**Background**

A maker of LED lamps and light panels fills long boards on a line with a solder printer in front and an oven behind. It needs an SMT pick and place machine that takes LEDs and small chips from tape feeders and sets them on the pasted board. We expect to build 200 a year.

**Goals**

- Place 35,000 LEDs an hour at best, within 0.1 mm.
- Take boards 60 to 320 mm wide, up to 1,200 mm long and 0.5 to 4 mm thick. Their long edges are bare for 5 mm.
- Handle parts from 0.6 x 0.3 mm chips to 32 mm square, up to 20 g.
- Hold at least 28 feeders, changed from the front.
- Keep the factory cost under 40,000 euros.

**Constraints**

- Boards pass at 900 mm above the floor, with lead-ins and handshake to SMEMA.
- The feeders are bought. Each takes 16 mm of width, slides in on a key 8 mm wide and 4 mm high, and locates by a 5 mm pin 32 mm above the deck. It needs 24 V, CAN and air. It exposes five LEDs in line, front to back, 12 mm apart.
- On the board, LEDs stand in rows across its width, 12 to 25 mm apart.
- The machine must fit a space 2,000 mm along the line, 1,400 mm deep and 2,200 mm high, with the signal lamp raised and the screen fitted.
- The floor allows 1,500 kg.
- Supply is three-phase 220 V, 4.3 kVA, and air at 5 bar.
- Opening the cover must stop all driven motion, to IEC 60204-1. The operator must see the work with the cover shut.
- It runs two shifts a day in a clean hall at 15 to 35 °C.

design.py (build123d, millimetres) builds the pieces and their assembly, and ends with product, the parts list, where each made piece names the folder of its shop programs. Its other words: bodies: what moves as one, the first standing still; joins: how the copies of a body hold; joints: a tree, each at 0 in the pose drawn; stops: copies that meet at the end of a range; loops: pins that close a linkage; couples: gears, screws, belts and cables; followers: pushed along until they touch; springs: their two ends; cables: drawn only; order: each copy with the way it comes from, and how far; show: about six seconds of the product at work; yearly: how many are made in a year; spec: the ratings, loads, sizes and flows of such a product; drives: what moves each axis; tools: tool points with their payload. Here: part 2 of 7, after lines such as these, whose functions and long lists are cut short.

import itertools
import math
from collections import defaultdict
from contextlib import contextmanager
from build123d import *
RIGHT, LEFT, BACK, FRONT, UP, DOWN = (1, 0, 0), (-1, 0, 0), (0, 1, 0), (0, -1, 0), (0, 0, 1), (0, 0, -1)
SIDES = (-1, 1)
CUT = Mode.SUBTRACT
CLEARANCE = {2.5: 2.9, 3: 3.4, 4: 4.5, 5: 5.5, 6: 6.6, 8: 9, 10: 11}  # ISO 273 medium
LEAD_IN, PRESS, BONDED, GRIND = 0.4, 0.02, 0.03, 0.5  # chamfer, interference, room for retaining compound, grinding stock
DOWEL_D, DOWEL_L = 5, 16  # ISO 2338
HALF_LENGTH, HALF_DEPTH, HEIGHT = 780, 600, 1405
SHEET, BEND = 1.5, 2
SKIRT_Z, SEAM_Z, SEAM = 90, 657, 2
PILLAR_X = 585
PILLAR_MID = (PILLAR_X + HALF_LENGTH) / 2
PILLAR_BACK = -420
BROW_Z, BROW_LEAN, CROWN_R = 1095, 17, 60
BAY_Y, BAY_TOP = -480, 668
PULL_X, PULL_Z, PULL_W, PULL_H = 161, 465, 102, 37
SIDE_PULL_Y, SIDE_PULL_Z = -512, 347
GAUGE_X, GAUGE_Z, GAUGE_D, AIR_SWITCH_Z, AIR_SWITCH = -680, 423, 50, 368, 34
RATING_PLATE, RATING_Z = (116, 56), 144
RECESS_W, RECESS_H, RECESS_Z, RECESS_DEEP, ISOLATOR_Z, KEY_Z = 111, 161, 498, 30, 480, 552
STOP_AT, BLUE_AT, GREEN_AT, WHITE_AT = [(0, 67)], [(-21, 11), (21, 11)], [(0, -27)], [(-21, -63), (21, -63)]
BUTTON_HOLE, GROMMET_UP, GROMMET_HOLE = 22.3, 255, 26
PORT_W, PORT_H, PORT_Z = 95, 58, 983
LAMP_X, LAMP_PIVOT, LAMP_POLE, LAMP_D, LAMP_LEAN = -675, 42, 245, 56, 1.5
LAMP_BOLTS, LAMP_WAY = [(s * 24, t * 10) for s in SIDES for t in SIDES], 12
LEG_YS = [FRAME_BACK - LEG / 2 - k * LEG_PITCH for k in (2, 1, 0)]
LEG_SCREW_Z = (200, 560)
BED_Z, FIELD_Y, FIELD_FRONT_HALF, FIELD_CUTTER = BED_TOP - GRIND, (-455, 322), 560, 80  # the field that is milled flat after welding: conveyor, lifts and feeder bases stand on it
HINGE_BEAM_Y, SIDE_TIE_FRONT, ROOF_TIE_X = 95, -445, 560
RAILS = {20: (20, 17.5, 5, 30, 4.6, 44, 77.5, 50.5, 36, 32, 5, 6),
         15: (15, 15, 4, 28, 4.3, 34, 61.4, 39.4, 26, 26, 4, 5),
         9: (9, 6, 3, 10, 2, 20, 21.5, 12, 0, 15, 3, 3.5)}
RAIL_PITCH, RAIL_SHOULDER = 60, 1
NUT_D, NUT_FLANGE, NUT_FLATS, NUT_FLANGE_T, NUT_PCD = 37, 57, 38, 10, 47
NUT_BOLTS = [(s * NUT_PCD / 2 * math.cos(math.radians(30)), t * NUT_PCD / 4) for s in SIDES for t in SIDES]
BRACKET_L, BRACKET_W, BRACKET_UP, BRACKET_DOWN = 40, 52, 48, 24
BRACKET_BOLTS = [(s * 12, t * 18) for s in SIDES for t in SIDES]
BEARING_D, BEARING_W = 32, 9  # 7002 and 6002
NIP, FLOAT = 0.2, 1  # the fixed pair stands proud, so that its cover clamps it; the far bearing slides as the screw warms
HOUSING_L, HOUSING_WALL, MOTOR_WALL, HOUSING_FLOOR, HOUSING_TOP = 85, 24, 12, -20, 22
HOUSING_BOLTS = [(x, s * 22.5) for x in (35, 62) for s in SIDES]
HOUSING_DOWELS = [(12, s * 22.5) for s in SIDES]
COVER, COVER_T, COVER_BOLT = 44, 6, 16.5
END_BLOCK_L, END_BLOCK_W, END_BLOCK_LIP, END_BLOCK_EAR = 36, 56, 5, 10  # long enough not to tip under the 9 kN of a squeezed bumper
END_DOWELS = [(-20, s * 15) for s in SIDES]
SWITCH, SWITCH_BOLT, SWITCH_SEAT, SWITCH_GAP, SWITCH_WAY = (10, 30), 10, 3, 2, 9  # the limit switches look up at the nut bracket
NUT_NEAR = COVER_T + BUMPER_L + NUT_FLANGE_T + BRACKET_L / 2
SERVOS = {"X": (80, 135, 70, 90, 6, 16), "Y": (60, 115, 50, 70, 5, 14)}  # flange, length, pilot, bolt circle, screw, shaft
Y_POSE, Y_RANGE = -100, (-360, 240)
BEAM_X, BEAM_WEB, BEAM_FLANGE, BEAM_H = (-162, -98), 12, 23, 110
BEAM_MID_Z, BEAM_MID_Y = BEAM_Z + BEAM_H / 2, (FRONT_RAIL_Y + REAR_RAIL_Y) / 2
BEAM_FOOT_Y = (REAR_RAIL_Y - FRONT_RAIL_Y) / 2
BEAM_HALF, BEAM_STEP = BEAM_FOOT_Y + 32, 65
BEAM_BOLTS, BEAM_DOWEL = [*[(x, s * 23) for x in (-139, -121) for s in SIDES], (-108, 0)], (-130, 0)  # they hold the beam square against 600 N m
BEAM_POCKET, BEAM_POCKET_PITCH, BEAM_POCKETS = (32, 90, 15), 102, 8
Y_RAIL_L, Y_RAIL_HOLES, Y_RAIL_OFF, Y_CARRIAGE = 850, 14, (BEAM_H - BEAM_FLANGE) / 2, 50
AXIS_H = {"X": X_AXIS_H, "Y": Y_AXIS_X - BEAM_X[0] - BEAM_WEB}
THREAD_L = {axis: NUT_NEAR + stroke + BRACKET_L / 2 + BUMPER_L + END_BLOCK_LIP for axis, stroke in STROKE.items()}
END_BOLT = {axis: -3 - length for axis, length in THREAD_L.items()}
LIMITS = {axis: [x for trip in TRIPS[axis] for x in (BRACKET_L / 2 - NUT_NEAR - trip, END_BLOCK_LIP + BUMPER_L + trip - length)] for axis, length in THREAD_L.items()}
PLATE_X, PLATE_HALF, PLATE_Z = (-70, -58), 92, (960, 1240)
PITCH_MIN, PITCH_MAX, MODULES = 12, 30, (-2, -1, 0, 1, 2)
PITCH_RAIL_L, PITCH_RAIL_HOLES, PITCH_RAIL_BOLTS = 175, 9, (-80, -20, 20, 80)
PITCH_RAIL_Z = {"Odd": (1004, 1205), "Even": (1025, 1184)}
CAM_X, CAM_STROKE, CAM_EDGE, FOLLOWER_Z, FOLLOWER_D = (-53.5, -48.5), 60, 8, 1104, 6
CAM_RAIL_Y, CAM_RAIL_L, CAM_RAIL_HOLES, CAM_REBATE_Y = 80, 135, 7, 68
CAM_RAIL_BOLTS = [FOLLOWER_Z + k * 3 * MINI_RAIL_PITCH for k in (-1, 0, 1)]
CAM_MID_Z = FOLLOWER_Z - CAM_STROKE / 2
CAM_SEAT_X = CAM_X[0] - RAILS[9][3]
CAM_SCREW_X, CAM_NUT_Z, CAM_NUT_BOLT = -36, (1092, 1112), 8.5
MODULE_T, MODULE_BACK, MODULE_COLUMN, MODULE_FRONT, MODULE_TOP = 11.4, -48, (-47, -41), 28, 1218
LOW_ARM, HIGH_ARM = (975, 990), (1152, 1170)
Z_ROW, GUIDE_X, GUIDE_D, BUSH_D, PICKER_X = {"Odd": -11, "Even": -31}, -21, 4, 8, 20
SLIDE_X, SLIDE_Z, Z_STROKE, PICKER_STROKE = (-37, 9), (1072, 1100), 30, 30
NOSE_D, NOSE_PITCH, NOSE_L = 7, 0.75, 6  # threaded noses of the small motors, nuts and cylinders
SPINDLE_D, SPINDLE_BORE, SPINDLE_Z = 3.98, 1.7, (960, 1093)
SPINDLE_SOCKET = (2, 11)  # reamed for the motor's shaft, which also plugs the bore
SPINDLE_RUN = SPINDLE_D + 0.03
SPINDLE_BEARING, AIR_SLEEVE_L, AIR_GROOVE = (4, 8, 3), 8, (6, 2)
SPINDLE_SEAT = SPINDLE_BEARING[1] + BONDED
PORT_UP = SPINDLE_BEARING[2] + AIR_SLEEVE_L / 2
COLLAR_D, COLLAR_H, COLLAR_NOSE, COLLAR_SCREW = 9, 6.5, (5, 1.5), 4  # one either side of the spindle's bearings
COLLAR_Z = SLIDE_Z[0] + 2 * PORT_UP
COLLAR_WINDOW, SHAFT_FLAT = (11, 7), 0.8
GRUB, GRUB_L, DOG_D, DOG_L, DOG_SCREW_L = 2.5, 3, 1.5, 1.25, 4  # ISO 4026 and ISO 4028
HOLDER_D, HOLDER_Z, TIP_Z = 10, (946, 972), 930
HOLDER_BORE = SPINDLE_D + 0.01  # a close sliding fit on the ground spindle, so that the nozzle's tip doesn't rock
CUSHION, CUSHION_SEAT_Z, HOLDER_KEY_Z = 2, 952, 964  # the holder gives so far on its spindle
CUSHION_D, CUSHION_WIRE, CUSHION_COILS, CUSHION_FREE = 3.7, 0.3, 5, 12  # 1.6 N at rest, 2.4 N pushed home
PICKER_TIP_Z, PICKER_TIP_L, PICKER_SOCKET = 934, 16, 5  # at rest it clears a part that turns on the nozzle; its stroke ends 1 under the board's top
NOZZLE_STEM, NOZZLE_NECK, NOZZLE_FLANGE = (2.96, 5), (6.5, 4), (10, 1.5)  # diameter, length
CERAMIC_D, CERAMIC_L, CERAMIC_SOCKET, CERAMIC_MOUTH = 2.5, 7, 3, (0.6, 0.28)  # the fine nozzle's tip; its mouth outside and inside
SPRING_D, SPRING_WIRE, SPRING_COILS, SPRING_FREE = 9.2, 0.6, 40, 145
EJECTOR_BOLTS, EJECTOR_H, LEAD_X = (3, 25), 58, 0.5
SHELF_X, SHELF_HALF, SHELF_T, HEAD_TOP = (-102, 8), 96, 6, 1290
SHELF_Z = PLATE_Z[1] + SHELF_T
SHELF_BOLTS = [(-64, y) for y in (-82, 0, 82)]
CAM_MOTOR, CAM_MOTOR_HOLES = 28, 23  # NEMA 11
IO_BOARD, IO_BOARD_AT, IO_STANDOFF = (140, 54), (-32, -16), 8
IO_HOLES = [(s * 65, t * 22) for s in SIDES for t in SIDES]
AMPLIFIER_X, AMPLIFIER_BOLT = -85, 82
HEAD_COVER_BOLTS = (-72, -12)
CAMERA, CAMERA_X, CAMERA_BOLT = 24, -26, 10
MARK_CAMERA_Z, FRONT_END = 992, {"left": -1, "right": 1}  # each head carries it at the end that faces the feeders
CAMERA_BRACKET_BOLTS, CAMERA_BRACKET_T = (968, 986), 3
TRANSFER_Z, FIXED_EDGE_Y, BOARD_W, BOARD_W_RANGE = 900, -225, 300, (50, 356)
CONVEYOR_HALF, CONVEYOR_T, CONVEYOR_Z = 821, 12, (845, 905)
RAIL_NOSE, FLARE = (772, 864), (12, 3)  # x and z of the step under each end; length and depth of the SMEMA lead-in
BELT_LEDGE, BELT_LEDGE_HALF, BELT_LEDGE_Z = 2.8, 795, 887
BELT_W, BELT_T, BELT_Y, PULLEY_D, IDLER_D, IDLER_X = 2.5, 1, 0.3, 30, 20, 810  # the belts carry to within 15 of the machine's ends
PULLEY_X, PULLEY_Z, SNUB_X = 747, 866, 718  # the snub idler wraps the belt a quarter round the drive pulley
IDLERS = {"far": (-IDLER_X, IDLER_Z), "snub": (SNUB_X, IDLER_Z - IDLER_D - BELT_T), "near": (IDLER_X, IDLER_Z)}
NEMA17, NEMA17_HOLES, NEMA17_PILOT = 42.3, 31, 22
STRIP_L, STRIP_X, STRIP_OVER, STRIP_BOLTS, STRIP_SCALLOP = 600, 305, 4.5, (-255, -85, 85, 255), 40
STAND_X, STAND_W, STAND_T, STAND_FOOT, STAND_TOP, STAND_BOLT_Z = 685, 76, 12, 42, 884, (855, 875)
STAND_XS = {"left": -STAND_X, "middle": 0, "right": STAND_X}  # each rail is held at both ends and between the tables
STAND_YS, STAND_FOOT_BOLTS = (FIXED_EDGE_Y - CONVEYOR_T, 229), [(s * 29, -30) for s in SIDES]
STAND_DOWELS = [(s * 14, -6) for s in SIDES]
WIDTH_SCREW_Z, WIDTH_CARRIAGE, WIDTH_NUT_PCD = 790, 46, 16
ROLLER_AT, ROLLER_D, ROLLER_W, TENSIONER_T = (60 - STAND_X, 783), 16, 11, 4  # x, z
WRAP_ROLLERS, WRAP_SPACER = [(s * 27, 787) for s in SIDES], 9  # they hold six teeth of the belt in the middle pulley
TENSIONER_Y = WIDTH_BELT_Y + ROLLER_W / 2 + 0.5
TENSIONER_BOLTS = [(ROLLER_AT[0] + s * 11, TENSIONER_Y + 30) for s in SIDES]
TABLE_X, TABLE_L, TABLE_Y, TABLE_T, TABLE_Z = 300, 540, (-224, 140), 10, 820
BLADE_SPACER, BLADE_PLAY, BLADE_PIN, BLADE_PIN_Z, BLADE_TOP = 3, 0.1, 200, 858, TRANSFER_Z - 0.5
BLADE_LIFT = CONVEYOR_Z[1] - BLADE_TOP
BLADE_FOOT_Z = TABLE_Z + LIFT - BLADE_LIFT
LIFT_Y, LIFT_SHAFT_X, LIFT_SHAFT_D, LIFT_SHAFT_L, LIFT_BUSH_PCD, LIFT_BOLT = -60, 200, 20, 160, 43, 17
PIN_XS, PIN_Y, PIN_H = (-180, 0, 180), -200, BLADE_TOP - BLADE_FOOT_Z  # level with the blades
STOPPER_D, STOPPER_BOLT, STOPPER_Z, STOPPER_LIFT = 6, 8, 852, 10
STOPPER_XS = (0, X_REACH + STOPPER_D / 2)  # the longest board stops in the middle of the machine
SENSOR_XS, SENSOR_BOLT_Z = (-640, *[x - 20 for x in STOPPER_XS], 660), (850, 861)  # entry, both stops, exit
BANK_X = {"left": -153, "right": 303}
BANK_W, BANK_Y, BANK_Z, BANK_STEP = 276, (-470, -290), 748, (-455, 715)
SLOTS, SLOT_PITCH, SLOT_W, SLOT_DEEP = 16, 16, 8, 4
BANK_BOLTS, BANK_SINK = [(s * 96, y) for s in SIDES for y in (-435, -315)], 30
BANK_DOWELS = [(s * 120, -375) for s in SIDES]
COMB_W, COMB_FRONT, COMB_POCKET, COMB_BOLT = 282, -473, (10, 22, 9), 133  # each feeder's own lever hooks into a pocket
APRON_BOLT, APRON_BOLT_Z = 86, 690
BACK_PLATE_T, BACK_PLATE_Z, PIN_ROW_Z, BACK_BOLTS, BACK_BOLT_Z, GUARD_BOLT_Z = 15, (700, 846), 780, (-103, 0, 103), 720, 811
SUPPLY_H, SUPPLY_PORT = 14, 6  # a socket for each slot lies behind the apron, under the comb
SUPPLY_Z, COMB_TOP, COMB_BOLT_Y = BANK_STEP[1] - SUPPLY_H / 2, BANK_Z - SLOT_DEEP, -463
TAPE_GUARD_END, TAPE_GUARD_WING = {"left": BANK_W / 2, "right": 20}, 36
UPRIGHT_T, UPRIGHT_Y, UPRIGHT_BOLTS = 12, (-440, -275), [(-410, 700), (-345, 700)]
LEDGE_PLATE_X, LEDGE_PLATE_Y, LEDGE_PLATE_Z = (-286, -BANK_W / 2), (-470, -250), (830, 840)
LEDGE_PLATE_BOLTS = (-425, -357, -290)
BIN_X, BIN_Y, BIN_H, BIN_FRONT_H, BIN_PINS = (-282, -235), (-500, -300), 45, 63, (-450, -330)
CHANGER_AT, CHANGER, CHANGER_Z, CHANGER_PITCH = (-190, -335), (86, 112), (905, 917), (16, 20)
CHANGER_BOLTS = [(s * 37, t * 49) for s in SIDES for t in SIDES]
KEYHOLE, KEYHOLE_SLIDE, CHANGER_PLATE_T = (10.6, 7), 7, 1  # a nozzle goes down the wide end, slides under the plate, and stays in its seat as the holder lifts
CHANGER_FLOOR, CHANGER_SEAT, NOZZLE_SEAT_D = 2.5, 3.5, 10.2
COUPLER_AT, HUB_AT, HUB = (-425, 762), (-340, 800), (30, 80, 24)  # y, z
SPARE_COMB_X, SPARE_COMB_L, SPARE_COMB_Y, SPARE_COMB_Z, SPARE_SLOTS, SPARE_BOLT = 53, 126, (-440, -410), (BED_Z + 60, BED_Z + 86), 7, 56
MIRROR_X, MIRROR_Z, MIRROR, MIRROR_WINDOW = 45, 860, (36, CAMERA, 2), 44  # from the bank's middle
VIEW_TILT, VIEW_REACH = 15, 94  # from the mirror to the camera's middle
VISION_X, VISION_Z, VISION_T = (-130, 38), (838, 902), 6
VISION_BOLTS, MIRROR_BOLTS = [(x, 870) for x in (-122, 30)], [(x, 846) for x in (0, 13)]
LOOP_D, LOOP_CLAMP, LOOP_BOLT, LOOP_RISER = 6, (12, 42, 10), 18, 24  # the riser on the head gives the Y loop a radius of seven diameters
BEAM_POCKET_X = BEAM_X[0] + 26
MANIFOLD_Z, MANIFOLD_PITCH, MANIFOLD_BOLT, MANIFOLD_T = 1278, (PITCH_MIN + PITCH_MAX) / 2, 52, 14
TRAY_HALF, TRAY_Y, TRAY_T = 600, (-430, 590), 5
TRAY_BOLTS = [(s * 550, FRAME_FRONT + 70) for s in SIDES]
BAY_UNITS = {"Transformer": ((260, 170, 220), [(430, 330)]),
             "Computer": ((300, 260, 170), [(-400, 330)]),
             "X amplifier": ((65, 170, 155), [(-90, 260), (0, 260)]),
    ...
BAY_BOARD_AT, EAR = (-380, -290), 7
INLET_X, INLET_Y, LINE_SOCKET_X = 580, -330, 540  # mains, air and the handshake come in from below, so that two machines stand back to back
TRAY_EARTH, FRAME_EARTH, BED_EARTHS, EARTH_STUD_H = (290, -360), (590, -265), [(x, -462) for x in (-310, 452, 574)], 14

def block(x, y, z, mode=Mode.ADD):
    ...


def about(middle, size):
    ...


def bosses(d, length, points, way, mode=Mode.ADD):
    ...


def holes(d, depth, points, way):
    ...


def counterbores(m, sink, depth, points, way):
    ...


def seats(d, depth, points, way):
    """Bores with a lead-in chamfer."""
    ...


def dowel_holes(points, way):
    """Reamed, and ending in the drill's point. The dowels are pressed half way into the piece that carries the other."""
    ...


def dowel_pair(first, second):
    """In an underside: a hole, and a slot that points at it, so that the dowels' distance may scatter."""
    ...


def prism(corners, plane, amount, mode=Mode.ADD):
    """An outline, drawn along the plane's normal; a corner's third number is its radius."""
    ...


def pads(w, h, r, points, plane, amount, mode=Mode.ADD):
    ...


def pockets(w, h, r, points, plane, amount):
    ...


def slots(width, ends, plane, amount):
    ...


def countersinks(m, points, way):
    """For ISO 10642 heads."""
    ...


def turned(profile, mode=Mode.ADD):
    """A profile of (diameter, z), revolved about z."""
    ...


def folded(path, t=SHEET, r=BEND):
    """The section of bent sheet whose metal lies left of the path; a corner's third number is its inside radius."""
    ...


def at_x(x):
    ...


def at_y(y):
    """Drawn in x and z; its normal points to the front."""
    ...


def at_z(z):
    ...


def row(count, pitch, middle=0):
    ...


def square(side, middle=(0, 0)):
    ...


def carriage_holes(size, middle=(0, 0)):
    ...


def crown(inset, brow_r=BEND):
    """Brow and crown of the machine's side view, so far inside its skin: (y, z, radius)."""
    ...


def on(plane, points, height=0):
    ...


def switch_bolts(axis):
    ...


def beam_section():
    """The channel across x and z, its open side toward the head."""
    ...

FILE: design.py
def make_beam():
    """It has the drive's holes at both ends, and so serves either hand."""
    h, shoulder = BEAM_H / 2, Y_RANGE[1] + NUT_NEAR - BEAM_MID_Y
    with BuildPart() as beam:
        prism(beam_section(), at_y(BEAM_HALF), 2 * BEAM_HALF)
        block((BEAM_X[1], BEAM_X[1] + RAIL_SHOULDER), about(0, 2 * BEAM_HALF), (-Y_RAIL_OFF - RAILS[15][0] / 2, h), CUT)
        for s in SIDES:
            prism([(s * BEAM_HALF, BEAM_FLANGE - h + 4), (s * BEAM_HALF, h), (s * (BEAM_HALF - BEAM_STEP), h), (s * (BEAM_HALF - BEAM_STEP), h - BEAM_FLANGE - 4, 10)], at_x(BEAM_X[0]), BEAM_X[1] - BEAM_X[0], CUT)
            pockets(*BEAM_POCKET[:2], 8, [(BEAM_POCKET_X, y) for y in row(BEAM_POCKETS, BEAM_POCKET_PITCH)], at_z(s * h), -s * BEAM_POCKET[2])
        holes(4, 14, [(BEAM_X[1], y, s * Y_RAIL_OFF) for s in SIDES for y in row(Y_RAIL_HOLES, RAIL_PITCH)], LEFT)
        holes(3, 10, [(BEAM_POCKET_X + s * LOOP_BOLT, 0, h) for s in SIDES], DOWN)
        for d, points in ((5, [*HOUSING_BOLTS, *[(END_BOLT["Y"], z) for _, z in HOUSING_BOLTS[:2]]]), (3, switch_bolts("Y")), (SWITCH_WAY, [(x, 0) for x in LIMITS["Y"]])):
            holes(d, BEAM_WEB, [(BEAM_X[0], s * (shoulder + x), z) for s in SIDES for x, z in points], RIGHT)
        counterbores(8, 10, BEAM_FLANGE, [(x, s * BEAM_FOOT_Y + y, BEAM_FLANGE - h) for s in SIDES for x, y in BEAM_BOLTS], DOWN)
        dowel_pair(*[(BEAM_DOWEL[0], s * BEAM_FOOT_Y, -h) for s in SIDES])
        dowel_holes([(BEAM_X[0] + BEAM_WEB, s * (shoulder + x), z) for s in SIDES for x, z in HOUSING_DOWELS], LEFT)
    return beam.part


def make_drive_housing(axis):
    flange, _, pilot, circle, screw, _ = SERVOS[axis]
    half, base, wall = flange / 2, -AXIS_H[axis], HOUSING_L - MOTOR_WALL
    with BuildPart() as housing:
        prism([(NIP, base), (HOUSING_L, base), (HOUSING_L, half), (wall, half), (wall, HOUSING_FLOOR), (HOUSING_WALL, HOUSING_FLOOR), (HOUSING_WALL, HOUSING_TOP), (NIP, HOUSING_TOP)], at_y(half), flange)
        seats(BEARING_D, 2 * BEARING_W - NIP, [(NIP, 0, 0)], RIGHT)
        holes(27, HOUSING_WALL, [(0, 0, 0)], RIGHT)
        seats(pilot, 4, [(HOUSING_L, 0, 0)], LEFT)
        holes(36, MOTOR_WALL, [(HOUSING_L, 0, 0)], LEFT)
        holes(4, 14, [(NIP, *p) for p in square(2 * COVER_BOLT)], RIGHT)
        holes(screw, MOTOR_WALL, [(HOUSING_L, *p) for p in square(circle / math.sqrt(2)) if p[1] > 0], LEFT)
        holes(screw, 16, [(HOUSING_L, *p) for p in square(circle / math.sqrt(2)) if p[1] < 0], LEFT)
        holes(CLEARANCE[5], HOUSING_FLOOR - base, [(*p, base) for p in HOUSING_BOLTS], UP)
        dowel_pair(*[(*p, base) for p in HOUSING_DOWELS])
    return housing.part


def make_bearing_cover():
    with BuildPart() as cover:
        pads(COVER, COVER, 4, [(0, 0)], at_x(0), -COVER_T)
        holes(27, COVER_T, [(0, 0, 0)], LEFT)
        holes(CLEARANCE[4], COVER_T, [(0, *p) for p in square(2 * COVER_BOLT)], LEFT)
    return cover.part


def make_end_block(axis):
    """Carries the floating bearing; the screw's far shoulder lies at x = 0."""
    w, base, neck, back = END_BLOCK_W / 2, -AXIS_H[axis], 18, END_BLOCK_LIP - END_BLOCK_L
    with BuildPart() as end:
        prism([(-w, base), (w, base), (w, END_BLOCK_EAR), (neck, END_BLOCK_EAR), (neck, HOUSING_TOP), (-neck, HOUSING_TOP), (-neck, END_BLOCK_EAR), (-w, END_BLOCK_EAR)], at_x(back), END_BLOCK_L)
        seats(BEARING_D + 0.02, FLOAT - back, [(back, 0, 0)], RIGHT)
        holes(24, END_BLOCK_L, [(back, 0, 0)], RIGHT)
        holes(CLEARANCE[5], END_BLOCK_EAR - base, [(END_BOLT[axis] + THREAD_L[axis], y, base) for _, y in HOUSING_BOLTS[:2]], UP)
        if axis == "X":
            dowel_pair(*[(*p, base) for p in END_DOWELS])
    return end.part


def make_nut_bracket():
    with BuildPart() as bracket:
        block(about(0, BRACKET_L), about(0, BRACKET_W), (-BRACKET_DOWN, BRACKET_UP))
        seats(NUT_D, BRACKET_L, [(BRACKET_L / 2, 0, 0)], LEFT)
        holes(5, 15, [(BRACKET_L / 2, *p) for p in NUT_BOLTS], LEFT)
        holes(5, 15, [(*p, BRACKET_UP) for p in BRACKET_BOLTS], DOWN)
    return bracket.part


# ======== Heads

def y_carriage_holes():
    return [p for s in SIDES for t in SIDES for p in carriage_holes(15, (s * Y_CARRIAGE, BEAM_MID_Z + t * Y_RAIL_OFF))]


def make_head_plate():
    face, thick = PLATE_X[1], PLATE_X[1] - PLATE_X[0]
    with BuildPart() as plate:
        block(PLATE_X, about(0, 2 * PLATE_HALF), PLATE_Z)
        pockets(60, CAM_RAIL_L + 10, 4.5, [(s * (CAM_REBATE_Y + 30), FOLLOWER_Z) for s in SIDES], at_x(face), CAM_SEAT_X - face)
        pockets(104, 56, 10, [(0, 1072)], at_x(face), -thick)
        counterbores(4, 4.5, thick, [(face, *p) for p in y_carriage_holes()], LEFT)
        counterbores(5, 5.5, thick, [(face, y, BEAM_MID_Z + z) for y, z in BRACKET_BOLTS], LEFT)
        holes(3, thick, [(face, y, z) for pair in PITCH_RAIL_Z.values() for z in pair for y in PITCH_RAIL_BOLTS], LEFT)
        holes(3, thick, [(face, s * CAM_RAIL_Y, z) for s in SIDES for z in CAM_RAIL_BOLTS], LEFT)
        holes(4, 14, [(*p, PLATE_Z[1]) for p in SHELF_BOLTS], DOWN)
        for s in SIDES:
            holes(4, 12, [(sum(PLATE_X) / 2, s * PLATE_HALF, z) for z in CAMERA_BRACKET_BOLTS], (0, -s, 0))
    return plate.part


def make_cam_plate():
    low = FOLLOWER_Z - CAM_STROKE
    with BuildPart() as cam:
        pads(2 * PLATE_HALF, CAM_STROKE + 2 * CAM_EDGE, 3, [(0, CAM_MID_Z)], at_x(CAM_X[0]), CAM_X[1] - CAM_X[0])
        slots(FOLLOWER_D + 0.04, [((k * PITCH_MAX, FOLLOWER_Z), (k * PITCH_MIN, low)) for k in MODULES], at_x(CAM_X[0]), CAM_X[1] - CAM_X[0])
        holes(CLEARANCE[3], CAM_X[1] - CAM_X[0], [(CAM_X[1], s * CAM_RAIL_Y + y, CAM_MID_Z) for s in SIDES for _, y in carriage_holes(9)], LEFT)
        holes(3, CAM_X[1] - CAM_X[0], [(CAM_X[1], CAM_RAIL_Y + s * CAM_NUT_BOLT, sum(CAM_NUT_Z) / 2) for s in SIDES], LEFT)
    return cam.part


def make_cam_nut_block():
    with BuildPart() as nut:
        block((CAM_X[1], CAM_SCREW_X + 8), about(CAM_RAIL_Y, 24), CAM_NUT_Z)
        holes(10, 20, [(CAM_SCREW_X, CAM_RAIL_Y, CAM_NUT_Z[1])], DOWN)
        holes(CLEARANCE[3], 21, [(CAM_X[1], CAM_RAIL_Y + s * CAM_NUT_BOLT, sum(CAM_NUT_Z) / 2) for s in SIDES], RIGHT)
    return nut.part


def make_module_frame(kind):
    """A C-frame; odd and even modules take different rails and different motor rows."""
    back, inside = MODULE_COLUMN
    with BuildPart() as frame:
        prism([(back, LOW_ARM[0]), (MODULE_FRONT, LOW_ARM[0]), (MODULE_FRONT, LOW_ARM[1]), (inside, LOW_ARM[1], 3), (inside, HIGH_ARM[0], 3), (MODULE_FRONT, HIGH_ARM[0]),
               (MODULE_FRONT, HIGH_ARM[1]), (inside, HIGH_ARM[1], 3), (inside, MODULE_TOP), (back, MODULE_TOP)], at_y(MODULE_T / 2), MODULE_T)
        for z in PITCH_RAIL_Z[kind]:
            block((MODULE_BACK, back), about(0, MODULE_T), about(z, RAILS[9][5]))
            holes(CLEARANCE[3], inside - MODULE_BACK, [(MODULE_BACK, 0, z + dz) for _, dz in carriage_holes(9)], RIGHT)
        holes(3, inside - back, [(back, 0, FOLLOWER_Z)], RIGHT)
        low, high = LOW_ARM[1] - LOW_ARM[0], HIGH_ARM[1] - HIGH_ARM[0]
        seats(GUIDE_D + BONDED, low, [(GUIDE_X, 0, LOW_ARM[0])], UP)
        holes(GRUB, MODULE_T / 2, [(GUIDE_X, MODULE_T / 2, sum(LOW_ARM) / 2)], FRONT)
        seats(BUSH_D - PRESS, low, [(0, 0, LOW_ARM[0])], UP)
        holes(NOSE_D, low, [(PICKER_X, 0, LOW_ARM[0])], UP)
        seats(GUIDE_D + BONDED, high, [(GUIDE_X, 0, HIGH_ARM[1])], DOWN)
        holes(NOSE_D, high, [(Z_ROW[kind], 0, HIGH_ARM[1])], DOWN)
        holes(2.5, 10, [(x, 0, HIGH_ARM[1]) for x in EJECTOR_BOLTS], DOWN)
    return frame.part


def make_z_slide():
    low, top = SLIDE_Z
    with BuildPart() as slide:
        block(SLIDE_X, about(0, MODULE_T), SLIDE_Z)
        seats(BUSH_D + BONDED, top - low, [(GUIDE_X, 0, low)], UP)
        seats(SPINDLE_SEAT, 2 * PORT_UP, [(0, 0, low)], UP)
        holes(COLLAR_NOSE[0] + 1, 1, [(0, 0, COLLAR_Z)], UP)
        pockets(*COLLAR_WINDOW, 1.5, [(0, top - NOSE_L - COLLAR_WINDOW[1] / 2)], at_y(MODULE_T / 2), MODULE_T)
        holes(NOSE_D, NOSE_L, [(0, 0, top)], DOWN)
        holes(NOSE_D, top - low, [(x, 0, top) for x in Z_ROW.values()], DOWN)
        holes(3, SLIDE_X[1], [(SLIDE_X[1], 0, low + PORT_UP)], LEFT)
    return slide.part


def make_spindle():
    """The upper collar's screw reaches the motor's shaft through its wall, and the holder's screw runs in its slot."""
    with BuildPart() as spindle:
        bosses(SPINDLE_D, SPINDLE_Z[1] - SPINDLE_Z[0], [(0, 0, SPINDLE_Z[0])], UP)
        holes(SPINDLE_BORE, SPINDLE_Z[1] - SPINDLE_Z[0], [(0, 0, SPINDLE_Z[0])], UP)
        seats(*SPINDLE_SOCKET, [(0, 0, SPINDLE_Z[1])], DOWN)
        holes(1.2, SPINDLE_D, [(SPINDLE_D / 2, 0, SLIDE_Z[0] + PORT_UP)], LEFT)
        holes(DOG_D + 0.05, SPINDLE_D / 2, [(0, SPINDLE_D / 2, COLLAR_Z + COLLAR_SCREW)], FRONT)
        slots(DOG_D + 0.03, [((0, HOLDER_KEY_Z), (0, HOLDER_KEY_Z + CUSHION))], at_y(SPINDLE_D / 2), SPINDLE_D / 2)
    return spindle.part


def make_spindle_collar():
    """Its nose bears on a bearing's inner ring."""
    nose, step = COLLAR_NOSE
    with BuildPart() as collar:
        turned([(SPINDLE_RUN, 0), (nose, 0), (nose, step), (COLLAR_D, step), (COLLAR_D, COLLAR_H), (SPINDLE_RUN + 2 * LEAD_IN, COLLAR_H), (SPINDLE_RUN, COLLAR_H - LEAD_IN)])
        holes(GRUB, COLLAR_D / 2, [(0, COLLAR_D / 2, COLLAR_SCREW)], FRONT)
    return collar.part


def make_air_sleeve():
    """The spindle turns in it with a sealing gap, which leaks 1 l/min; the ring groove in its bore meets the spindle's cross hole at every angle."""
    bore, outside, end, groove, (low, top) = SPINDLE_RUN, SPINDLE_BEARING[1], AIR_SLEEVE_L, AIR_GROOVE[0], about(AIR_SLEEVE_L / 2, AIR_GROOVE[1])
    with BuildPart() as sleeve:
        turned([(bore, 1), (bore + 2, 0), (outside, 0), (outside, end), (bore + 2, end), (bore, end - 1), (bore, top), (groove, top), (groove, low), (bore, low)])
        holes(1.5, outside / 2, [(outside / 2, 0, end / 2)], LEFT)
    return sleeve.part


def make_return_spring():
    with BuildPart() as spring:
        bosses(SPRING_D, SLIDE_Z[0] - LOW_ARM[1], [(0, 0, 0)], UP)
        holes(SPRING_D - 2 * SPRING_WIRE, SLIDE_Z[0] - LOW_ARM[1], [(0, 0, 0)], UP)
    return spring.part


def make_cushion_spring():
    with BuildPart() as spring:
        bosses(CUSHION_D, SPINDLE_Z[0] - CUSHION_SEAT_Z, [(0, 0, 0)], UP)
        holes(CUSHION_D - 2 * CUSHION_WIRE, SPINDLE_Z[0] - CUSHION_SEAT_Z, [(0, 0, 0)], UP)
    return spring.part


def make_nozzle_holder():
    """It slides on the spindle's end against the cushion spring, which seats its screw in the slot's round end without play."""
    high, seat = HOLDER_Z[1] - HOLDER_Z[0], CUSHION_SEAT_Z - HOLDER_Z[0]
    with BuildPart() as holder:
        turned([(7.05, 0), (9, 0), (HOLDER_D, 2), (HOLDER_D, high - 5), (7, high - 2), (7, high), (HOLDER_BORE + 2 * LEAD_IN, high), (HOLDER_BORE, high - LEAD_IN), (HOLDER_BORE, seat),
                (3, seat), (3, 2), (7.05, 2)])
        holes(GRUB, HOLDER_D / 2, [(0, HOLDER_D / 2, HOLDER_KEY_Z - HOLDER_Z[0])], FRONT)
    return holder.part


def nozzle_body(shank, bore):
    """Its neck lies against the holder's magnet at z = 0, and the changer's plate catches its flange. shank: (diameter, height) from the tip up."""
    (stem, high), (neck, low), (flange, thick), tip = NOZZLE_STEM, NOZZLE_NECK, NOZZLE_FLANGE, TIP_Z - HOLDER_Z[0]
    turned([(bore, tip + shank[0][1]), *[(d, tip + z) for d, z in shank], (shank[-1][0], -low - thick), (flange, -low - thick), (flange, -low), (neck, -low), (neck, 0),
            (stem, 0), (stem, high - LEAD_IN), (stem - 2 * LEAD_IN, high), (1.8, high), (1.8, -9), (bore, -9)])


def make_nozzle():
    """For LEDs and chips over 2 x 1.25: it holds 0.12 N, and so 1 g at full speed."""
    with BuildPart() as nozzle:
        nozzle_body([(2.2, 0), (2.2, 3), (4.5, 4.5)], 1.4)
    return nozzle.part


def make_large_nozzle():
    """For parts up to 32 square: it holds 1 N, and so 20 g while the gantry keeps under 10 m/s2."""
    with BuildPart() as nozzle:
        nozzle_body([(6.2, 0)], 4)
    return nozzle.part


def make_fine_nozzle():
    """For chips from 0.6 x 0.3 to 2 x 1.25; a ceramic tip is bonded into its socket."""
    with BuildPart() as nozzle:
        nozzle_body([(4.5, CERAMIC_L - CERAMIC_SOCKET)], CERAMIC_D)
    return nozzle.part


def make_ceramic_tip():
    (outside, inside), shank = CERAMIC_MOUTH, CERAMIC_D - BONDED
    with BuildPart() as tip:
        turned([(inside, 0), (outside, 0), (outside, 1), (shank, 3.5), (shank, CERAMIC_L - 0.2), (shank - 0.4, CERAMIC_L), (1, CERAMIC_L), (1, 3), (inside, 1.5)])
    return tip.part


def make_picker_tip():
    """Its upper end takes the plunger of the picker's buffer."""
    top, floor = PICKER_TIP_L, PICKER_TIP_L - PICKER_SOCKET
    with BuildPart() as tip:
        turned([(1.4, 0), (2.2, 0), (3.5, 1.5), (3.5, 8), (5, 9), (5, top), (3.05, top), (3.05, floor), (1.4, floor)])
    return tip.part


def head_board_holes():
    return [(IO_BOARD_AT[0] + y, IO_BOARD_AT[1] + x) for x, y in IO_HOLES]


def make_head_shelf():
    with BuildPart() as shelf:
        block(SHELF_X, about(0, 2 * SHELF_HALF), (PLATE_Z[1], SHELF_Z))
        slots(7, [((LEAD_X, -86), (LEAD_X, 86))], at_z(SHELF_Z), -SHELF_T)
        holes(CLEARANCE[4], SHELF_T, [(*p, SHELF_Z) for p in SHELF_BOLTS], DOWN)
        holes(NEMA17_PILOT, SHELF_T, [(CAM_SCREW_X, CAM_RAIL_Y, SHELF_Z)], DOWN)
        holes(CLEARANCE[2.5], SHELF_T, [(*p, SHELF_Z) for p in square(CAM_MOTOR_HOLES, (CAM_SCREW_X, CAM_RAIL_Y))], DOWN)
        holes(3, SHELF_T, [(*p, SHELF_Z) for p in head_board_holes()], DOWN)
        holes(4, SHELF_T, [(AMPLIFIER_X, s * AMPLIFIER_BOLT, SHELF_Z) for s in SIDES], DOWN)
        for s in SIDES:
            holes(3, 9, [(x, s * SHELF_HALF, PLATE_Z[1] + SHELF_T / 2) for x in HEAD_COVER_BOLTS], (0, -s, 0))
    return shelf.part


def make_head_cover():
    half, low, corner = SHELF_HALF + SHEET, PLATE_Z[1] - 2, SHEET + BEND
    with BuildPart() as cover:
        prism(folded([(half, low), (half, HEAD_TOP), (-half, HEAD_TOP), (-half, low)]), at_x(SHELF_X[0] + BEND), SHELF_X[1] - SHELF_X[0] - 2 * BEND)
        prism(folded([(SHELF_X[1] + SHEET, SHELF_Z + 1), (SHELF_X[1] + SHEET, HEAD_TOP), (SHELF_X[0] + BEND, HEAD_TOP)]), at_y(half - corner - 2), 2 * (half - corner - 2))
        prism([(SHELF_X[0] + 2 * BEND, 14), (BEAM_POCKET_X - 24, 14, 3), (BEAM_POCKET_X - 24, -14, 3), (SHELF_X[0] + 2 * BEND, -14)], at_z(HEAD_TOP), -SHEET)
        holes(CLEARANCE[3], SHEET, [(BEAM_POCKET_X + s * LOOP_BOLT, 0, HEAD_TOP) for s in SIDES], DOWN)
        holes(CLEARANCE[3], SHEET, [(SHELF_X[1], s * MANIFOLD_BOLT, MANIFOLD_Z) for s in SIDES], RIGHT)
        holes(CLEARANCE[3] + 0.2, 2 * half, [(x, -half, PLATE_Z[1] + SHELF_T / 2) for x in HEAD_COVER_BOLTS], BACK)
        slots(4, [((-80, y), (-20, y)) for y in row(9, 14)], at_z(HEAD_TOP), -SHEET)
    return cover.part


def mark_camera_plane(end):
    """At the camera's middle; z runs along its line of sight, and x toward its bracket."""
    return Plane((CAMERA_X, end * (PLATE_HALF - CAMERA / 2), MARK_CAMERA_Z), x_dir=(0, end, 0), z_dir=DOWN)


def camera_bolts(plane, thick):
    """On the bracket's outer face."""
    return [p for s in SIDES for p in on(plane, [(CAMERA / 2 + thick, 0)], s * CAMERA_BOLT)]


def make_mark_camera_bracket():
    with BuildPart() as bracket:
        prism([(PLATE_X[0], PLATE_Z[0], 3), (-44, PLATE_Z[0], 5), (-12, 974, 5), (-12, 1010, 5), (-46, 1010, 5), (PLATE_X[0], 994, 3)], at_y(-PLATE_HALF), CAMERA_BRACKET_T)
        holes(CLEARANCE[4], CAMERA_BRACKET_T, [(sum(PLATE_X) / 2, -PLATE_HALF, z) for z in CAMERA_BRACKET_BOLTS], FRONT)
        holes(CLEARANCE[3], CAMERA_BRACKET_T, camera_bolts(mark_camera_plane(-1), CAMERA_BRACKET_T), BACK)
    return bracket.part


def make_io_board():
    with BuildPart() as board:
        pads(*IO_BOARD, 2, [(0, 0)], Plane.XY, 1.6)
        holes(3.2, 1.6, [(*p, 0) for p in IO_HOLES], UP)
    return board.part


# ======== Conveyor

def conveyor_section():
    low, top = CONVEYOR_Z
    return [(-CONVEYOR_T, low), (0, low), (0, BELT_LEDGE_Z), (BELT_LEDGE, BELT_LEDGE_Z), (BELT_LEDGE, TRANSFER_Z - BELT_T), (0, TRANSFER_Z - BELT_T), (0, top), (-CONVEYOR_T, top)]


def blade_pins():
    return [s * TABLE_X + t * BLADE_PIN for s in SIDES for t in SIDES]

def make_conveyor_rail():
    with BuildPart() as rail:
        prism(conveyor_section(), at_x(-CONVEYOR_HALF), 2 * CONVEYOR_HALF)
        for s in SIDES:
            end = s * CONVEYOR_HALF
            block((s * BELT_LEDGE_HALF, end), (0, BELT_LEDGE), CONVEYOR_Z, CUT)
            prism([(s * RAIL_NOSE[0], CONVEYOR_Z[0]), (end, CONVEYOR_Z[0]), (end, RAIL_NOSE[1]), (s * RAIL_NOSE[0], RAIL_NOSE[1])], at_y(0), CONVEYOR_T, CUT)
            prism([(end - s * FLARE[0], 0), (end, 0), (end, -FLARE[1])], at_z(CONVEYOR_Z[1]), TRANSFER_Z - BELT_T - CONVEYOR_Z[1], CUT)
        holes(NEMA17_PILOT + 0.1, CONVEYOR_T, [(PULLEY_X, 0, PULLEY_Z)], FRONT)
        counterbores(3, 4, CONVEYOR_T, [(x, 0, z) for x, z in square(NEMA17_HOLES, (PULLEY_X, PULLEY_Z))], FRONT)
        holes(5, CONVEYOR_T, [*[(x, 0, z) for x, z in IDLERS.values()], *[(x, 0, BLADE_PIN_Z) for x in blade_pins()], *[(x, 0, z) for x in STAND_XS.values() for z in STAND_BOLT_Z]], FRONT)
        holes(5, CONVEYOR_T, [(bank + MIRROR_X + x, 0, z) for bank in BANK_X.values() for x, z in VISION_BOLTS], FRONT)
        holes(3, CONVEYOR_T, [*[(x + s * STOPPER_BOLT, 0, STOPPER_Z) for x in STOPPER_XS for s in SIDES], *[(x, 0, z) for x in SENSOR_XS for z in SENSOR_BOLT_Z]], FRONT)
        holes(3, 10, [(s * STRIP_X + x, -CONVEYOR_T / 2, CONVEYOR_Z[1]) for s in SIDES for x in STRIP_BOLTS], DOWN)
    return rail.part


def make_clamp_strip():
    with BuildPart() as strip:
        block(about(0, STRIP_L), (-CONVEYOR_T - 4, STRIP_OVER), (0, SHEET))
        holes(24, SHEET, [(x, STRIP_OVER + 8, 0) for x in row(14, STRIP_SCALLOP)], UP)
        holes(CLEARANCE[3], SHEET, [(x, -CONVEYOR_T / 2, 0) for x in STRIP_BOLTS], UP)
    return strip.part


def make_clamp_blade():
    half, low, top = TABLE_L / 2, 847, BLADE_TOP
    with BuildPart() as blade:
        prism([(-half, top), (-half, low), (-BLADE_PIN - 15, low), (-BLADE_PIN - 15, BLADE_FOOT_Z, 3), (-BLADE_PIN + 15, BLADE_FOOT_Z, 3), (-BLADE_PIN + 15, low),
               (BLADE_PIN - 15, low), (BLADE_PIN - 15, BLADE_FOOT_Z, 3), (BLADE_PIN + 15, BLADE_FOOT_Z, 3), (BLADE_PIN + 15, low), (half, low), (half, top)], Plane.XZ, -SHEET)
        slots(6.3, [((s * BLADE_PIN, BLADE_PIN_Z - 0.15), (s * BLADE_PIN, BLADE_PIN_Z - BLADE_LIFT - 1.5)) for s in SIDES], Plane.XZ, -SHEET)
    return blade.part


def make_drive_pulley():
    """Its back lies toward the rail at z = 0, and its rim is knurled to grip the belt."""
    with BuildPart() as pulley:
        turned([(5, 0), (PULLEY_D, 0), (PULLEY_D, BELT_W + 0.4), (PULLEY_D + 1.4, BELT_W + 0.8), (PULLEY_D + 1.4, 4.6), (16, 4.6), (16, 11.5), (5, 11.5)])
        holes(3, 8, [(8, 0, 8)], LEFT)
    return pulley.part


def make_idler_pulley():
    with BuildPart() as pulley:
        turned([(6.1, 0), (IDLER_D, 0), (IDLER_D, BELT_W + 0.4), (IDLER_D + 1.4, BELT_W + 0.8), (IDLER_D + 1.4, 4.6), (12, 4.6), (12, 9.6), (6.1, 9.6)])
    return pulley.part


def make_rail_stand():
    """Takes the width motor's pilot or a 608 bearing; its face toward the conveyor lies at y = 0."""
    with BuildPart() as stand:
        prism([(0, BED_Z), (0, STAND_TOP), (-STAND_T, STAND_TOP), (-STAND_T, BED_Z + STAND_T), (-STAND_FOOT, BED_Z + STAND_T), (-STAND_FOOT, BED_Z)], at_x(-STAND_W / 2), STAND_W)
        seats(NEMA17_PILOT - PRESS, 7, [(0, -STAND_T, WIDTH_SCREW_Z)], BACK)
        holes(18, STAND_T, [(0, -STAND_T, WIDTH_SCREW_Z)], BACK)
        holes(6, STAND_T, [(x, 0, z) for x, z in WRAP_ROLLERS], FRONT)
        holes(CLEARANCE[3], STAND_T, [(x, 0, z) for x, z in square(NEMA17_HOLES, (0, WIDTH_SCREW_Z))], FRONT)
        holes(CLEARANCE[5], STAND_T, [(0, 0, z) for z in STAND_BOLT_Z], FRONT)
        holes(CLEARANCE[6], STAND_T, [(*p, BED_Z) for p in STAND_FOOT_BOLTS], UP)
        dowel_pair(*[(*p, BED_Z) for p in STAND_DOWELS])
    return stand.part


def make_rail_carrier():
    """Carries the moving rail, whose outer face lies at y = 0."""
    low, toe = BED_Z + RAILS[15][3], CONVEYOR_T - WIDTH_CARRIAGE - 20
    with BuildPart() as carrier:
        prism([(0, low), (0, STAND_TOP), (-STAND_T, STAND_TOP), (-STAND_T, low + STAND_T), (toe, low + STAND_T), (toe, low)], at_x(-20), 40)
        seats(10.3, STAND_T, [(0, -STAND_T, WIDTH_SCREW_Z)], BACK)
        holes(3, STAND_T, [(s * WIDTH_NUT_PCD / 2, 0, WIDTH_SCREW_Z) for s in SIDES], FRONT)
        holes(CLEARANCE[5], STAND_T, [(0, 0, z) for z in STAND_BOLT_Z], FRONT)
        holes(CLEARANCE[4], STAND_T, [(*p, low) for p in carriage_holes(15, (0, CONVEYOR_T - WIDTH_CARRIAGE))], UP)
    return carrier.part


def make_belt_tensioner():
    """The roller is slid up its slot until the width belt is taut."""
    (x, z), t = ROLLER_AT, TENSIONER_T
    with BuildPart() as bracket:
        prism(folded([(TENSIONER_Y, z + 20), (TENSIONER_Y, BED_Z), (TENSIONER_Y + 40, BED_Z)], t, t), at_x(x - 20), 40)
        slots(CLEARANCE[6], [((x, z - 16), (x, z + 6))], at_y(TENSIONER_Y), -t)
        holes(CLEARANCE[5], t, [(*p, BED_Z) for p in TENSIONER_BOLTS], UP)
    return bracket.part


def make_lift_table():
    with BuildPart() as table:
        pads(TABLE_L, TABLE_Y[1] - TABLE_Y[0], 6, [(0, sum(TABLE_Y) / 2)], Plane.XY, -TABLE_T)
        holes(CLEARANCE[8], TABLE_T, [(x, LIFT_Y, 0) for x in row(3, LIFT_SHAFT_X)], DOWN)
        countersinks(8, [(x, LIFT_Y, 0) for x in row(3, LIFT_SHAFT_X)], DOWN)  # the rear blades' feet pass over these screws
    return table.part


def make_lift_shaft():
    d = LIFT_SHAFT_D
    with BuildPart() as shaft:
        turned([(0, -LIFT_SHAFT_L), (d - 2, -LIFT_SHAFT_L), (d, 1 - LIFT_SHAFT_L), (d, -0.5), (d - 1, 0), (8, 0), (8, -22), (0, -22)])
    return shaft.part


def make_support_pin():
    with BuildPart() as pin:
        turned([(10.05, 0), (16, 0), (16, 14), (8, 22), (8, PIN_H - 8), (3, PIN_H), (0, PIN_H), (0, 3), (10.05, 3)])
    return pin.part


# ======== Feeder stations

def make_feeder_base():
    (front, back), step_y, step_z, half = BANK_Y, BANK_STEP[0], BANK_STEP[1] - SUPPLY_H, BANK_W / 2
    with BuildPart() as base:
        prism([(front, BED_Z), (back, BED_Z), (back, BANK_Z), (step_y, BANK_Z), (step_y, step_z), (front, step_z)], at_x(-half), BANK_W)
        for x in row(SLOTS, SLOT_PITCH):
            block(about(x, SLOT_W), BANK_Y, (BANK_Z - SLOT_DEEP, BANK_Z), CUT)
        pockets(150, 130, 12, [(0, (front + back) / 2 + 5)], at_z(BED_Z), 40)
        counterbores(6, BANK_SINK, BANK_Z - BED_Z, [(*p, BANK_Z) for p in BANK_BOLTS], DOWN)
        holes(4, 16, [(s * COMB_BOLT, COMB_BOLT_Y, step_z) for s in SIDES], DOWN)
        holes(4, 12, [(s * APRON_BOLT, front, APRON_BOLT_Z) for s in SIDES], BACK)
        holes(6, 16, [(x, back, BACK_BOLT_Z) for x in BACK_BOLTS], FRONT)
        holes(6, 18, [(-half, *p) for p in UPRIGHT_BOLTS], RIGHT)
        dowel_pair(*[(*p, BED_Z) for p in BANK_DOWELS])
    return base.part


def make_feeder_comb():
    """Its top is level with the floors of the slots, so that a feeder's rail slides in over it."""
    step_y, step_z = BANK_STEP
    with BuildPart() as comb:
        block(about(0, COMB_W), (COMB_FRONT, step_y), (step_z, COMB_TOP))
        pockets(*COMB_POCKET[:2], 3.5, [(x, step_z + 14) for x in row(SLOTS, SLOT_PITCH)], at_y(COMB_FRONT), -COMB_POCKET[2])
        counterbores(4, 5, COMB_TOP - step_z, [(s * COMB_BOLT, COMB_BOLT_Y, COMB_TOP) for s in SIDES], DOWN)
    return comb.part


def make_feeder_apron():
    with BuildPart() as apron:
        block(about(0, BANK_W), (BANK_Y[0] - SHEET, BANK_Y[0]), (BED_Z + 2, BANK_STEP[1] - 1))
        holes(CLEARANCE[4], SHEET, [(s * APRON_BOLT, BANK_Y[0], APRON_BOLT_Z) for s in SIDES], FRONT)
        holes(SUPPLY_PORT + 0.5, SHEET, [(x, BANK_Y[0], SUPPLY_Z) for x in row(SLOTS, SLOT_PITCH)], FRONT)
    return apron.part


def make_feeder_back_plate():
    face, top = BANK_Y[1], BACK_PLATE_Z[1]
    with BuildPart() as plate:
        block(about(0, BANK_W), (face, face + BACK_PLATE_T), BACK_PLATE_Z)
        slots(7, [((x, top + 5), (x, top - 2)) for x in row(SLOTS, SLOT_PITCH)], at_y(face), -BACK_PLATE_T)
        seats(5.02, BACK_PLATE_T, [(x, face, PIN_ROW_Z) for x in row(SLOTS, SLOT_PITCH)], BACK)
        holes(8, BACK_PLATE_T, [(x, face, GUARD_BOLT_Z) for x in BACK_BOLTS], BACK)
        holes(CLEARANCE[6], BACK_PLATE_T, [(x, face, BACK_BOLT_Z) for x in BACK_BOLTS], BACK)
    return plate.part


def make_tape_guard(hand):
    """Its wing closes the side toward the nozzle changer, above the back plate."""
    face, left, end, top, turn = BANK_Y[1] + BACK_PLATE_T, -BANK_W / 2, TAPE_GUARD_END[hand], CONVEYOR_Z[1], SHEET + BEND
    wing = (BACK_PLATE_Z[1] + 2, top - turn - 2)
    with BuildPart() as guard:
        prism(folded([(face + 26, top), (face, top), (face, GUARD_BOLT_Z - 14)]), at_x(left + turn + 2), end - left - turn - 2)
        prism(folded([(left + turn + 2, face + SHEET), (left, face + SHEET), (left, face - TAPE_GUARD_WING)]), at_z(wing[0]), wing[1] - wing[0])
        holes(CLEARANCE[8], SHEET, [(x, face, GUARD_BOLT_Z) for x in BACK_BOLTS if x < end], BACK)
        if end > MIRROR_X:
            pockets(MIRROR_WINDOW, 40, 2, [(MIRROR_X, face + 27)], at_z(top), -SHEET)
    return guard.part


def hub_bolts():
    return [(y, z) for z, y in unit_bolts(HUB, HUB_AT[::-1])]


def make_station_upright():
    face = -BANK_W / 2
    with BuildPart() as upright:
        block((face - UPRIGHT_T, face), UPRIGHT_Y, (BED_Z, LEDGE_PLATE_Z[0]))
        holes(CLEARANCE[6], UPRIGHT_T, [(face, *p) for p in UPRIGHT_BOLTS], LEFT)
        holes(4, UPRIGHT_T, [*[(face, COUPLER_AT[0], COUPLER_AT[1] + s * 12) for s in SIDES], *[(face, *p) for p in hub_bolts()]], LEFT)
        holes(5, 16, [(face - UPRIGHT_T / 2, y, LEDGE_PLATE_Z[0]) for y in LEDGE_PLATE_BOLTS], DOWN)
    return upright.part


def changer_bolts():
    return [(CHANGER_AT[0] + x, CHANGER_AT[1] + y) for x, y in CHANGER_BOLTS]


def changer_pockets():
    """Each keyhole's seat, and its wide end."""
    return [[(x, y + s * KEYHOLE_SLIDE / 2) for s in SIDES] for x in row(4, CHANGER_PITCH[0], CHANGER_AT[0]) for y in row(5, CHANGER_PITCH[1], CHANGER_AT[1])]


def make_station_shelf():
    top, thick = LEDGE_PLATE_Z[1], LEDGE_PLATE_Z[1] - LEDGE_PLATE_Z[0]
    with BuildPart() as shelf:
        pads(LEDGE_PLATE_X[1] - LEDGE_PLATE_X[0], LEDGE_PLATE_Y[1] - LEDGE_PLATE_Y[0], 4, [(sum(LEDGE_PLATE_X) / 2, sum(LEDGE_PLATE_Y) / 2)], at_z(top), -thick)
        holes(CLEARANCE[5], thick, [(-(BANK_W + UPRIGHT_T) / 2, y, top) for y in LEDGE_PLATE_BOLTS], DOWN)
        holes(4, thick, [(*p, top) for p in changer_bolts()], DOWN)
        seats(DOWEL_D - PRESS, thick, [(sum(BIN_X) / 2, y, top) for y in BIN_PINS], DOWN)
    return shelf.part


def make_nozzle_changer():
    low, top = CHANGER_Z
    with BuildPart() as changer:
        pads(*CHANGER, 4, [CHANGER_AT], at_z(low), top - low)
        slots(KEYHOLE[0], changer_pockets(), at_z(top), -CHANGER_FLOOR)
        holes(NOZZLE_SEAT_D, CHANGER_SEAT, [(*seat, top) for seat, _ in changer_pockets()], DOWN)
        slots(KEYHOLE[1], changer_pockets(), at_z(top), low - top)
        holes(CLEARANCE[4], top - low, [(*p, top) for p in changer_bolts()], DOWN)
    return changer.part


def make_changer_plate():
    with BuildPart() as plate:
        pads(*CHANGER, 4, [CHANGER_AT], at_z(CHANGER_Z[1]), CHANGER_PLATE_T)
        slots(KEYHOLE[1], changer_pockets(), at_z(CHANGER_Z[1]), CHANGER_PLATE_T)
        holes(KEYHOLE[0], CHANGER_PLATE_T, [(*wide, CHANGER_Z[1]) for _, wide in changer_pockets()], UP)
        holes(CLEARANCE[4], CHANGER_PLATE_T, [(*p, CHANGER_Z[1]) for p in changer_bolts()], UP)
    return plate.part


def part_camera_plane():
    """At the camera's middle; z runs along its line of sight, and x toward its bracket."""
    sight = Vector(math.cos(math.radians(VIEW_TILT)), 0, -math.sin(math.radians(VIEW_TILT)))
    return Plane(Vector(0, -VISION_T - CAMERA / 2, MIRROR_Z) - sight * VIEW_REACH, x_dir=BACK, z_dir=sight)


def mirror_plane():
    """At the mirror's back; its face turns the line of sight straight up."""
    normal = (Vector(UP) - part_camera_plane().z_dir).normalized()
    return Plane((0, -VISION_T - CAMERA / 2, MIRROR_Z), x_dir=Vector(BACK).cross(normal), z_dir=normal).offset(-MIRROR[2])


def vision_screws():
    return [*camera_bolts(part_camera_plane(), VISION_T), *[(x, 0, z) for x, z in MIRROR_BOLTS]]


def make_part_camera_bracket():
    with BuildPart() as bracket:
        pads(VISION_X[1] - VISION_X[0], VISION_Z[1] - VISION_Z[0], 5, [(sum(VISION_X) / 2, sum(VISION_Z) / 2)], Plane.XZ, VISION_T)
        holes(CLEARANCE[5], VISION_T, [(x, 0, z) for x, z in VISION_BOLTS], FRONT)
        holes(CLEARANCE[3], VISION_T, vision_screws(), FRONT)
        countersinks(3, vision_screws(), FRONT)
    return bracket.part


def make_mirror_holder():
    (left, _, foot), (right, _, top) = on(mirror_plane(), [(s * MIRROR[0] / 2, 0) for s in SIDES])
    low, back = VISION_Z[0] + 2, MIRROR_BOLTS[1][0] + 7
    with BuildPart() as holder:
        prism([(left, low), (back, low), (back, top), (right, top), (left, foot)], at_y(-VISION_T), MIRROR[1])
        holes(3, 9, [(x, -VISION_T, z) for x, z in MIRROR_BOLTS], FRONT)
    return holder.part


def make_reject_bin():
    """It stands on two pins, and lifts out to be emptied."""
    (left, right), (front, back), low = BIN_X, BIN_Y, LEDGE_PLATE_Z[1]
    with BuildPart() as trough:
        prism(folded([(left, low + BIN_H), (left, low), (right, low), (right, low + BIN_H)]), at_y(back - SHEET), back - front - 2 * SHEET)
        holes(DOWEL_D + 0.3, SHEET, [((left + right) / 2, y, low) for y in BIN_PINS], UP)
    return trough.part


def make_bin_end(high):
    with BuildPart() as end:
        pads(BIN_X[1] - BIN_X[0], high, 2, [(sum(BIN_X) / 2, LEDGE_PLATE_Z[1] + high / 2)], Plane.XZ, -SHEET)
    return end.part


def make_spare_comb():
    with BuildPart() as comb:
        block(about(0, SPARE_COMB_L), SPARE_COMB_Y, SPARE_COMB_Z)
        pockets(COMB_POCKET[0], 16, 3.5, [(x, sum(SPARE_COMB_Z) / 2) for x in row(SPARE_SLOTS, SLOT_PITCH)], at_y(SPARE_COMB_Y[0]), -COMB_POCKET[2])
        counterbores(6, 7, 26, [(s * SPARE_BOLT, SPARE_COMB_Y[1] - 8, SPARE_COMB_Z[1]) for s in SIDES], DOWN)
    return comb.part


def unit_bolts(size, place):
    return [(place[0], place[1] + s * (size[1] / 2 + EAR)) for s in SIDES]


def make_tray():
    with BuildPart() as tray:
        pads(2 * TRAY_HALF, TRAY_Y[1] - TRAY_Y[0], 10, [(0, sum(TRAY_Y) / 2)], Plane.XY, -TRAY_T)
        holes(CLEARANCE[6], TRAY_T, [(*p, 0) for p in TRAY_BOLTS], DOWN)
        holes(5, TRAY_T, [(*p, 0) for size, places in BAY_UNITS.values() for place in places for p in unit_bolts(size, place)], DOWN)
        holes(5, TRAY_T, [(*TRAY_EARTH, 0)], DOWN)
        holes(20.3, TRAY_T, [(s * INLET_X, INLET_Y, 0) for s in SIDES], DOWN)
        holes(12.5, TRAY_T, [(s * LINE_SOCKET_X, INLET_Y, 0) for s in SIDES], DOWN)
        holes(3, TRAY_T, [(BAY_BOARD_AT[0] + x, BAY_BOARD_AT[1] + y, 0) for x, y in IO_HOLES], DOWN)
    return tray.part


# ======== Covers

def pillar(side):
    """The lower pillar cover: its front, the side that is screwed to the leg, and the return to the bay panel."""
    path = [(HALF_LENGTH, PILLAR_BACK), (HALF_LENGTH, -HALF_DEPTH), (PILLAR_X, -HALF_DEPTH), (PILLAR_X, BAY_Y - 0.5)]
    prism(folded([(side * x, y) for x, y in path][::-side]), at_z(SKIRT_Z), SEAM_Z - SEAM / 2 - SKIRT_Z)
    holes(CLEARANCE[6] + 0.4, SHEET, [(side * HALF_LENGTH, LEG_YS[0], z) for z in LEG_SCREW_Z], (-side, 0, 0))


def make_left_pillar():
    with BuildPart() as cover:
        pillar(-1)
        holes(GAUGE_D + 2, SHEET, [(GAUGE_X, -HALF_DEPTH, GAUGE_Z)], BACK)
        pockets(AIR_SWITCH + 2, AIR_SWITCH + 2, 2, [(GAUGE_X, AIR_SWITCH_Z)], at_y(-HALF_DEPTH), -SHEET)
        pockets(PULL_H - 6, PULL_W - 6, 2, [(SIDE_PULL_Y, SIDE_PULL_Z)], at_x(-PILLAR_X), -SHEET)
    return cover.part


def make_right_pillar():
    with BuildPart() as cover:
        pillar(1)
        pockets(RECESS_W, RECESS_H, 1, [(PILLAR_MID, RECESS_Z)], at_y(-HALF_DEPTH), -SHEET)
    return cover.part


def make_isolator_recess():
    rim, floor, w, h, corner = -HALF_DEPTH + SHEET, -HALF_DEPTH + RECESS_DEEP + SHEET, RECESS_W / 2 + SHEET, RECESS_H / 2 + SHEET, SHEET + BEND
    with BuildPart() as pan:
        prism(folded([(w, rim), (w, floor), (-w, floor), (-w, rim)]), at_z(RECESS_Z - h + corner + 1), 2 * (h - corner - 1))
        prism(folded([(rim, RECESS_Z - h), (floor, RECESS_Z - h), (floor, RECESS_Z + h), (rim, RECESS_Z + h)]), at_x(corner + 1 - w), 2 * (w - corner - 1))
        holes(BUTTON_HOLE, SHEET, [(0, floor, z) for z in (ISOLATOR_Z, KEY_Z)], FRONT)
    return pan.part


def make_rating_plate():
    with BuildPart() as plate:
        pads(*RATING_PLATE, 3, [(0, 0)], Plane.XZ, 1)
    return plate.part


def buttons():
    return [*STOP_AT, *BLUE_AT, *GREEN_AT, *WHITE_AT]


def button_holes(panel, depth):
    """IEC 60947-5-1 holes; those of the push buttons are notched for their keys."""
    holes(BUTTON_HOLE, SHEET, on(panel, buttons()), panel.z_dir * depth)
    pockets(4, 3.3, 0.3, [(x - BUTTON_HOLE / 2, y) for x, y in buttons()[1:]], panel, depth * SHEET)


def port_bolts():
    return [(s * (PORT_W / 2 - 6), PORT_Z + t * (PORT_H / 2 - 6)) for s in SIDES for t in SIDES]


def tower_band():
    """Runs up the front, over the crown and back along the top; x runs from the tower's middle."""
    brow, top = crown(0)
    width = HALF_LENGTH - PILLAR_X
    prism(folded([(HALF_DEPTH, HEIGHT), (*top[:2], CROWN_R - SHEET), brow, (-HALF_DEPTH, SEAM_Z + SEAM / 2)]), at_x(-width / 2), width)


def make_left_tower_band():
    with BuildPart() as band:
        tower_band()
        holes(CLEARANCE[4] + 1, SHEET, [(LAMP_X + PILLAR_MID + x, HINGE_BEAM_Y + y, HEIGHT) for x, y in LAMP_BOLTS], DOWN)
        holes(14, SHEET, [(LAMP_X + PILLAR_MID, HINGE_BEAM_Y, HEIGHT)], DOWN)
    return band.part
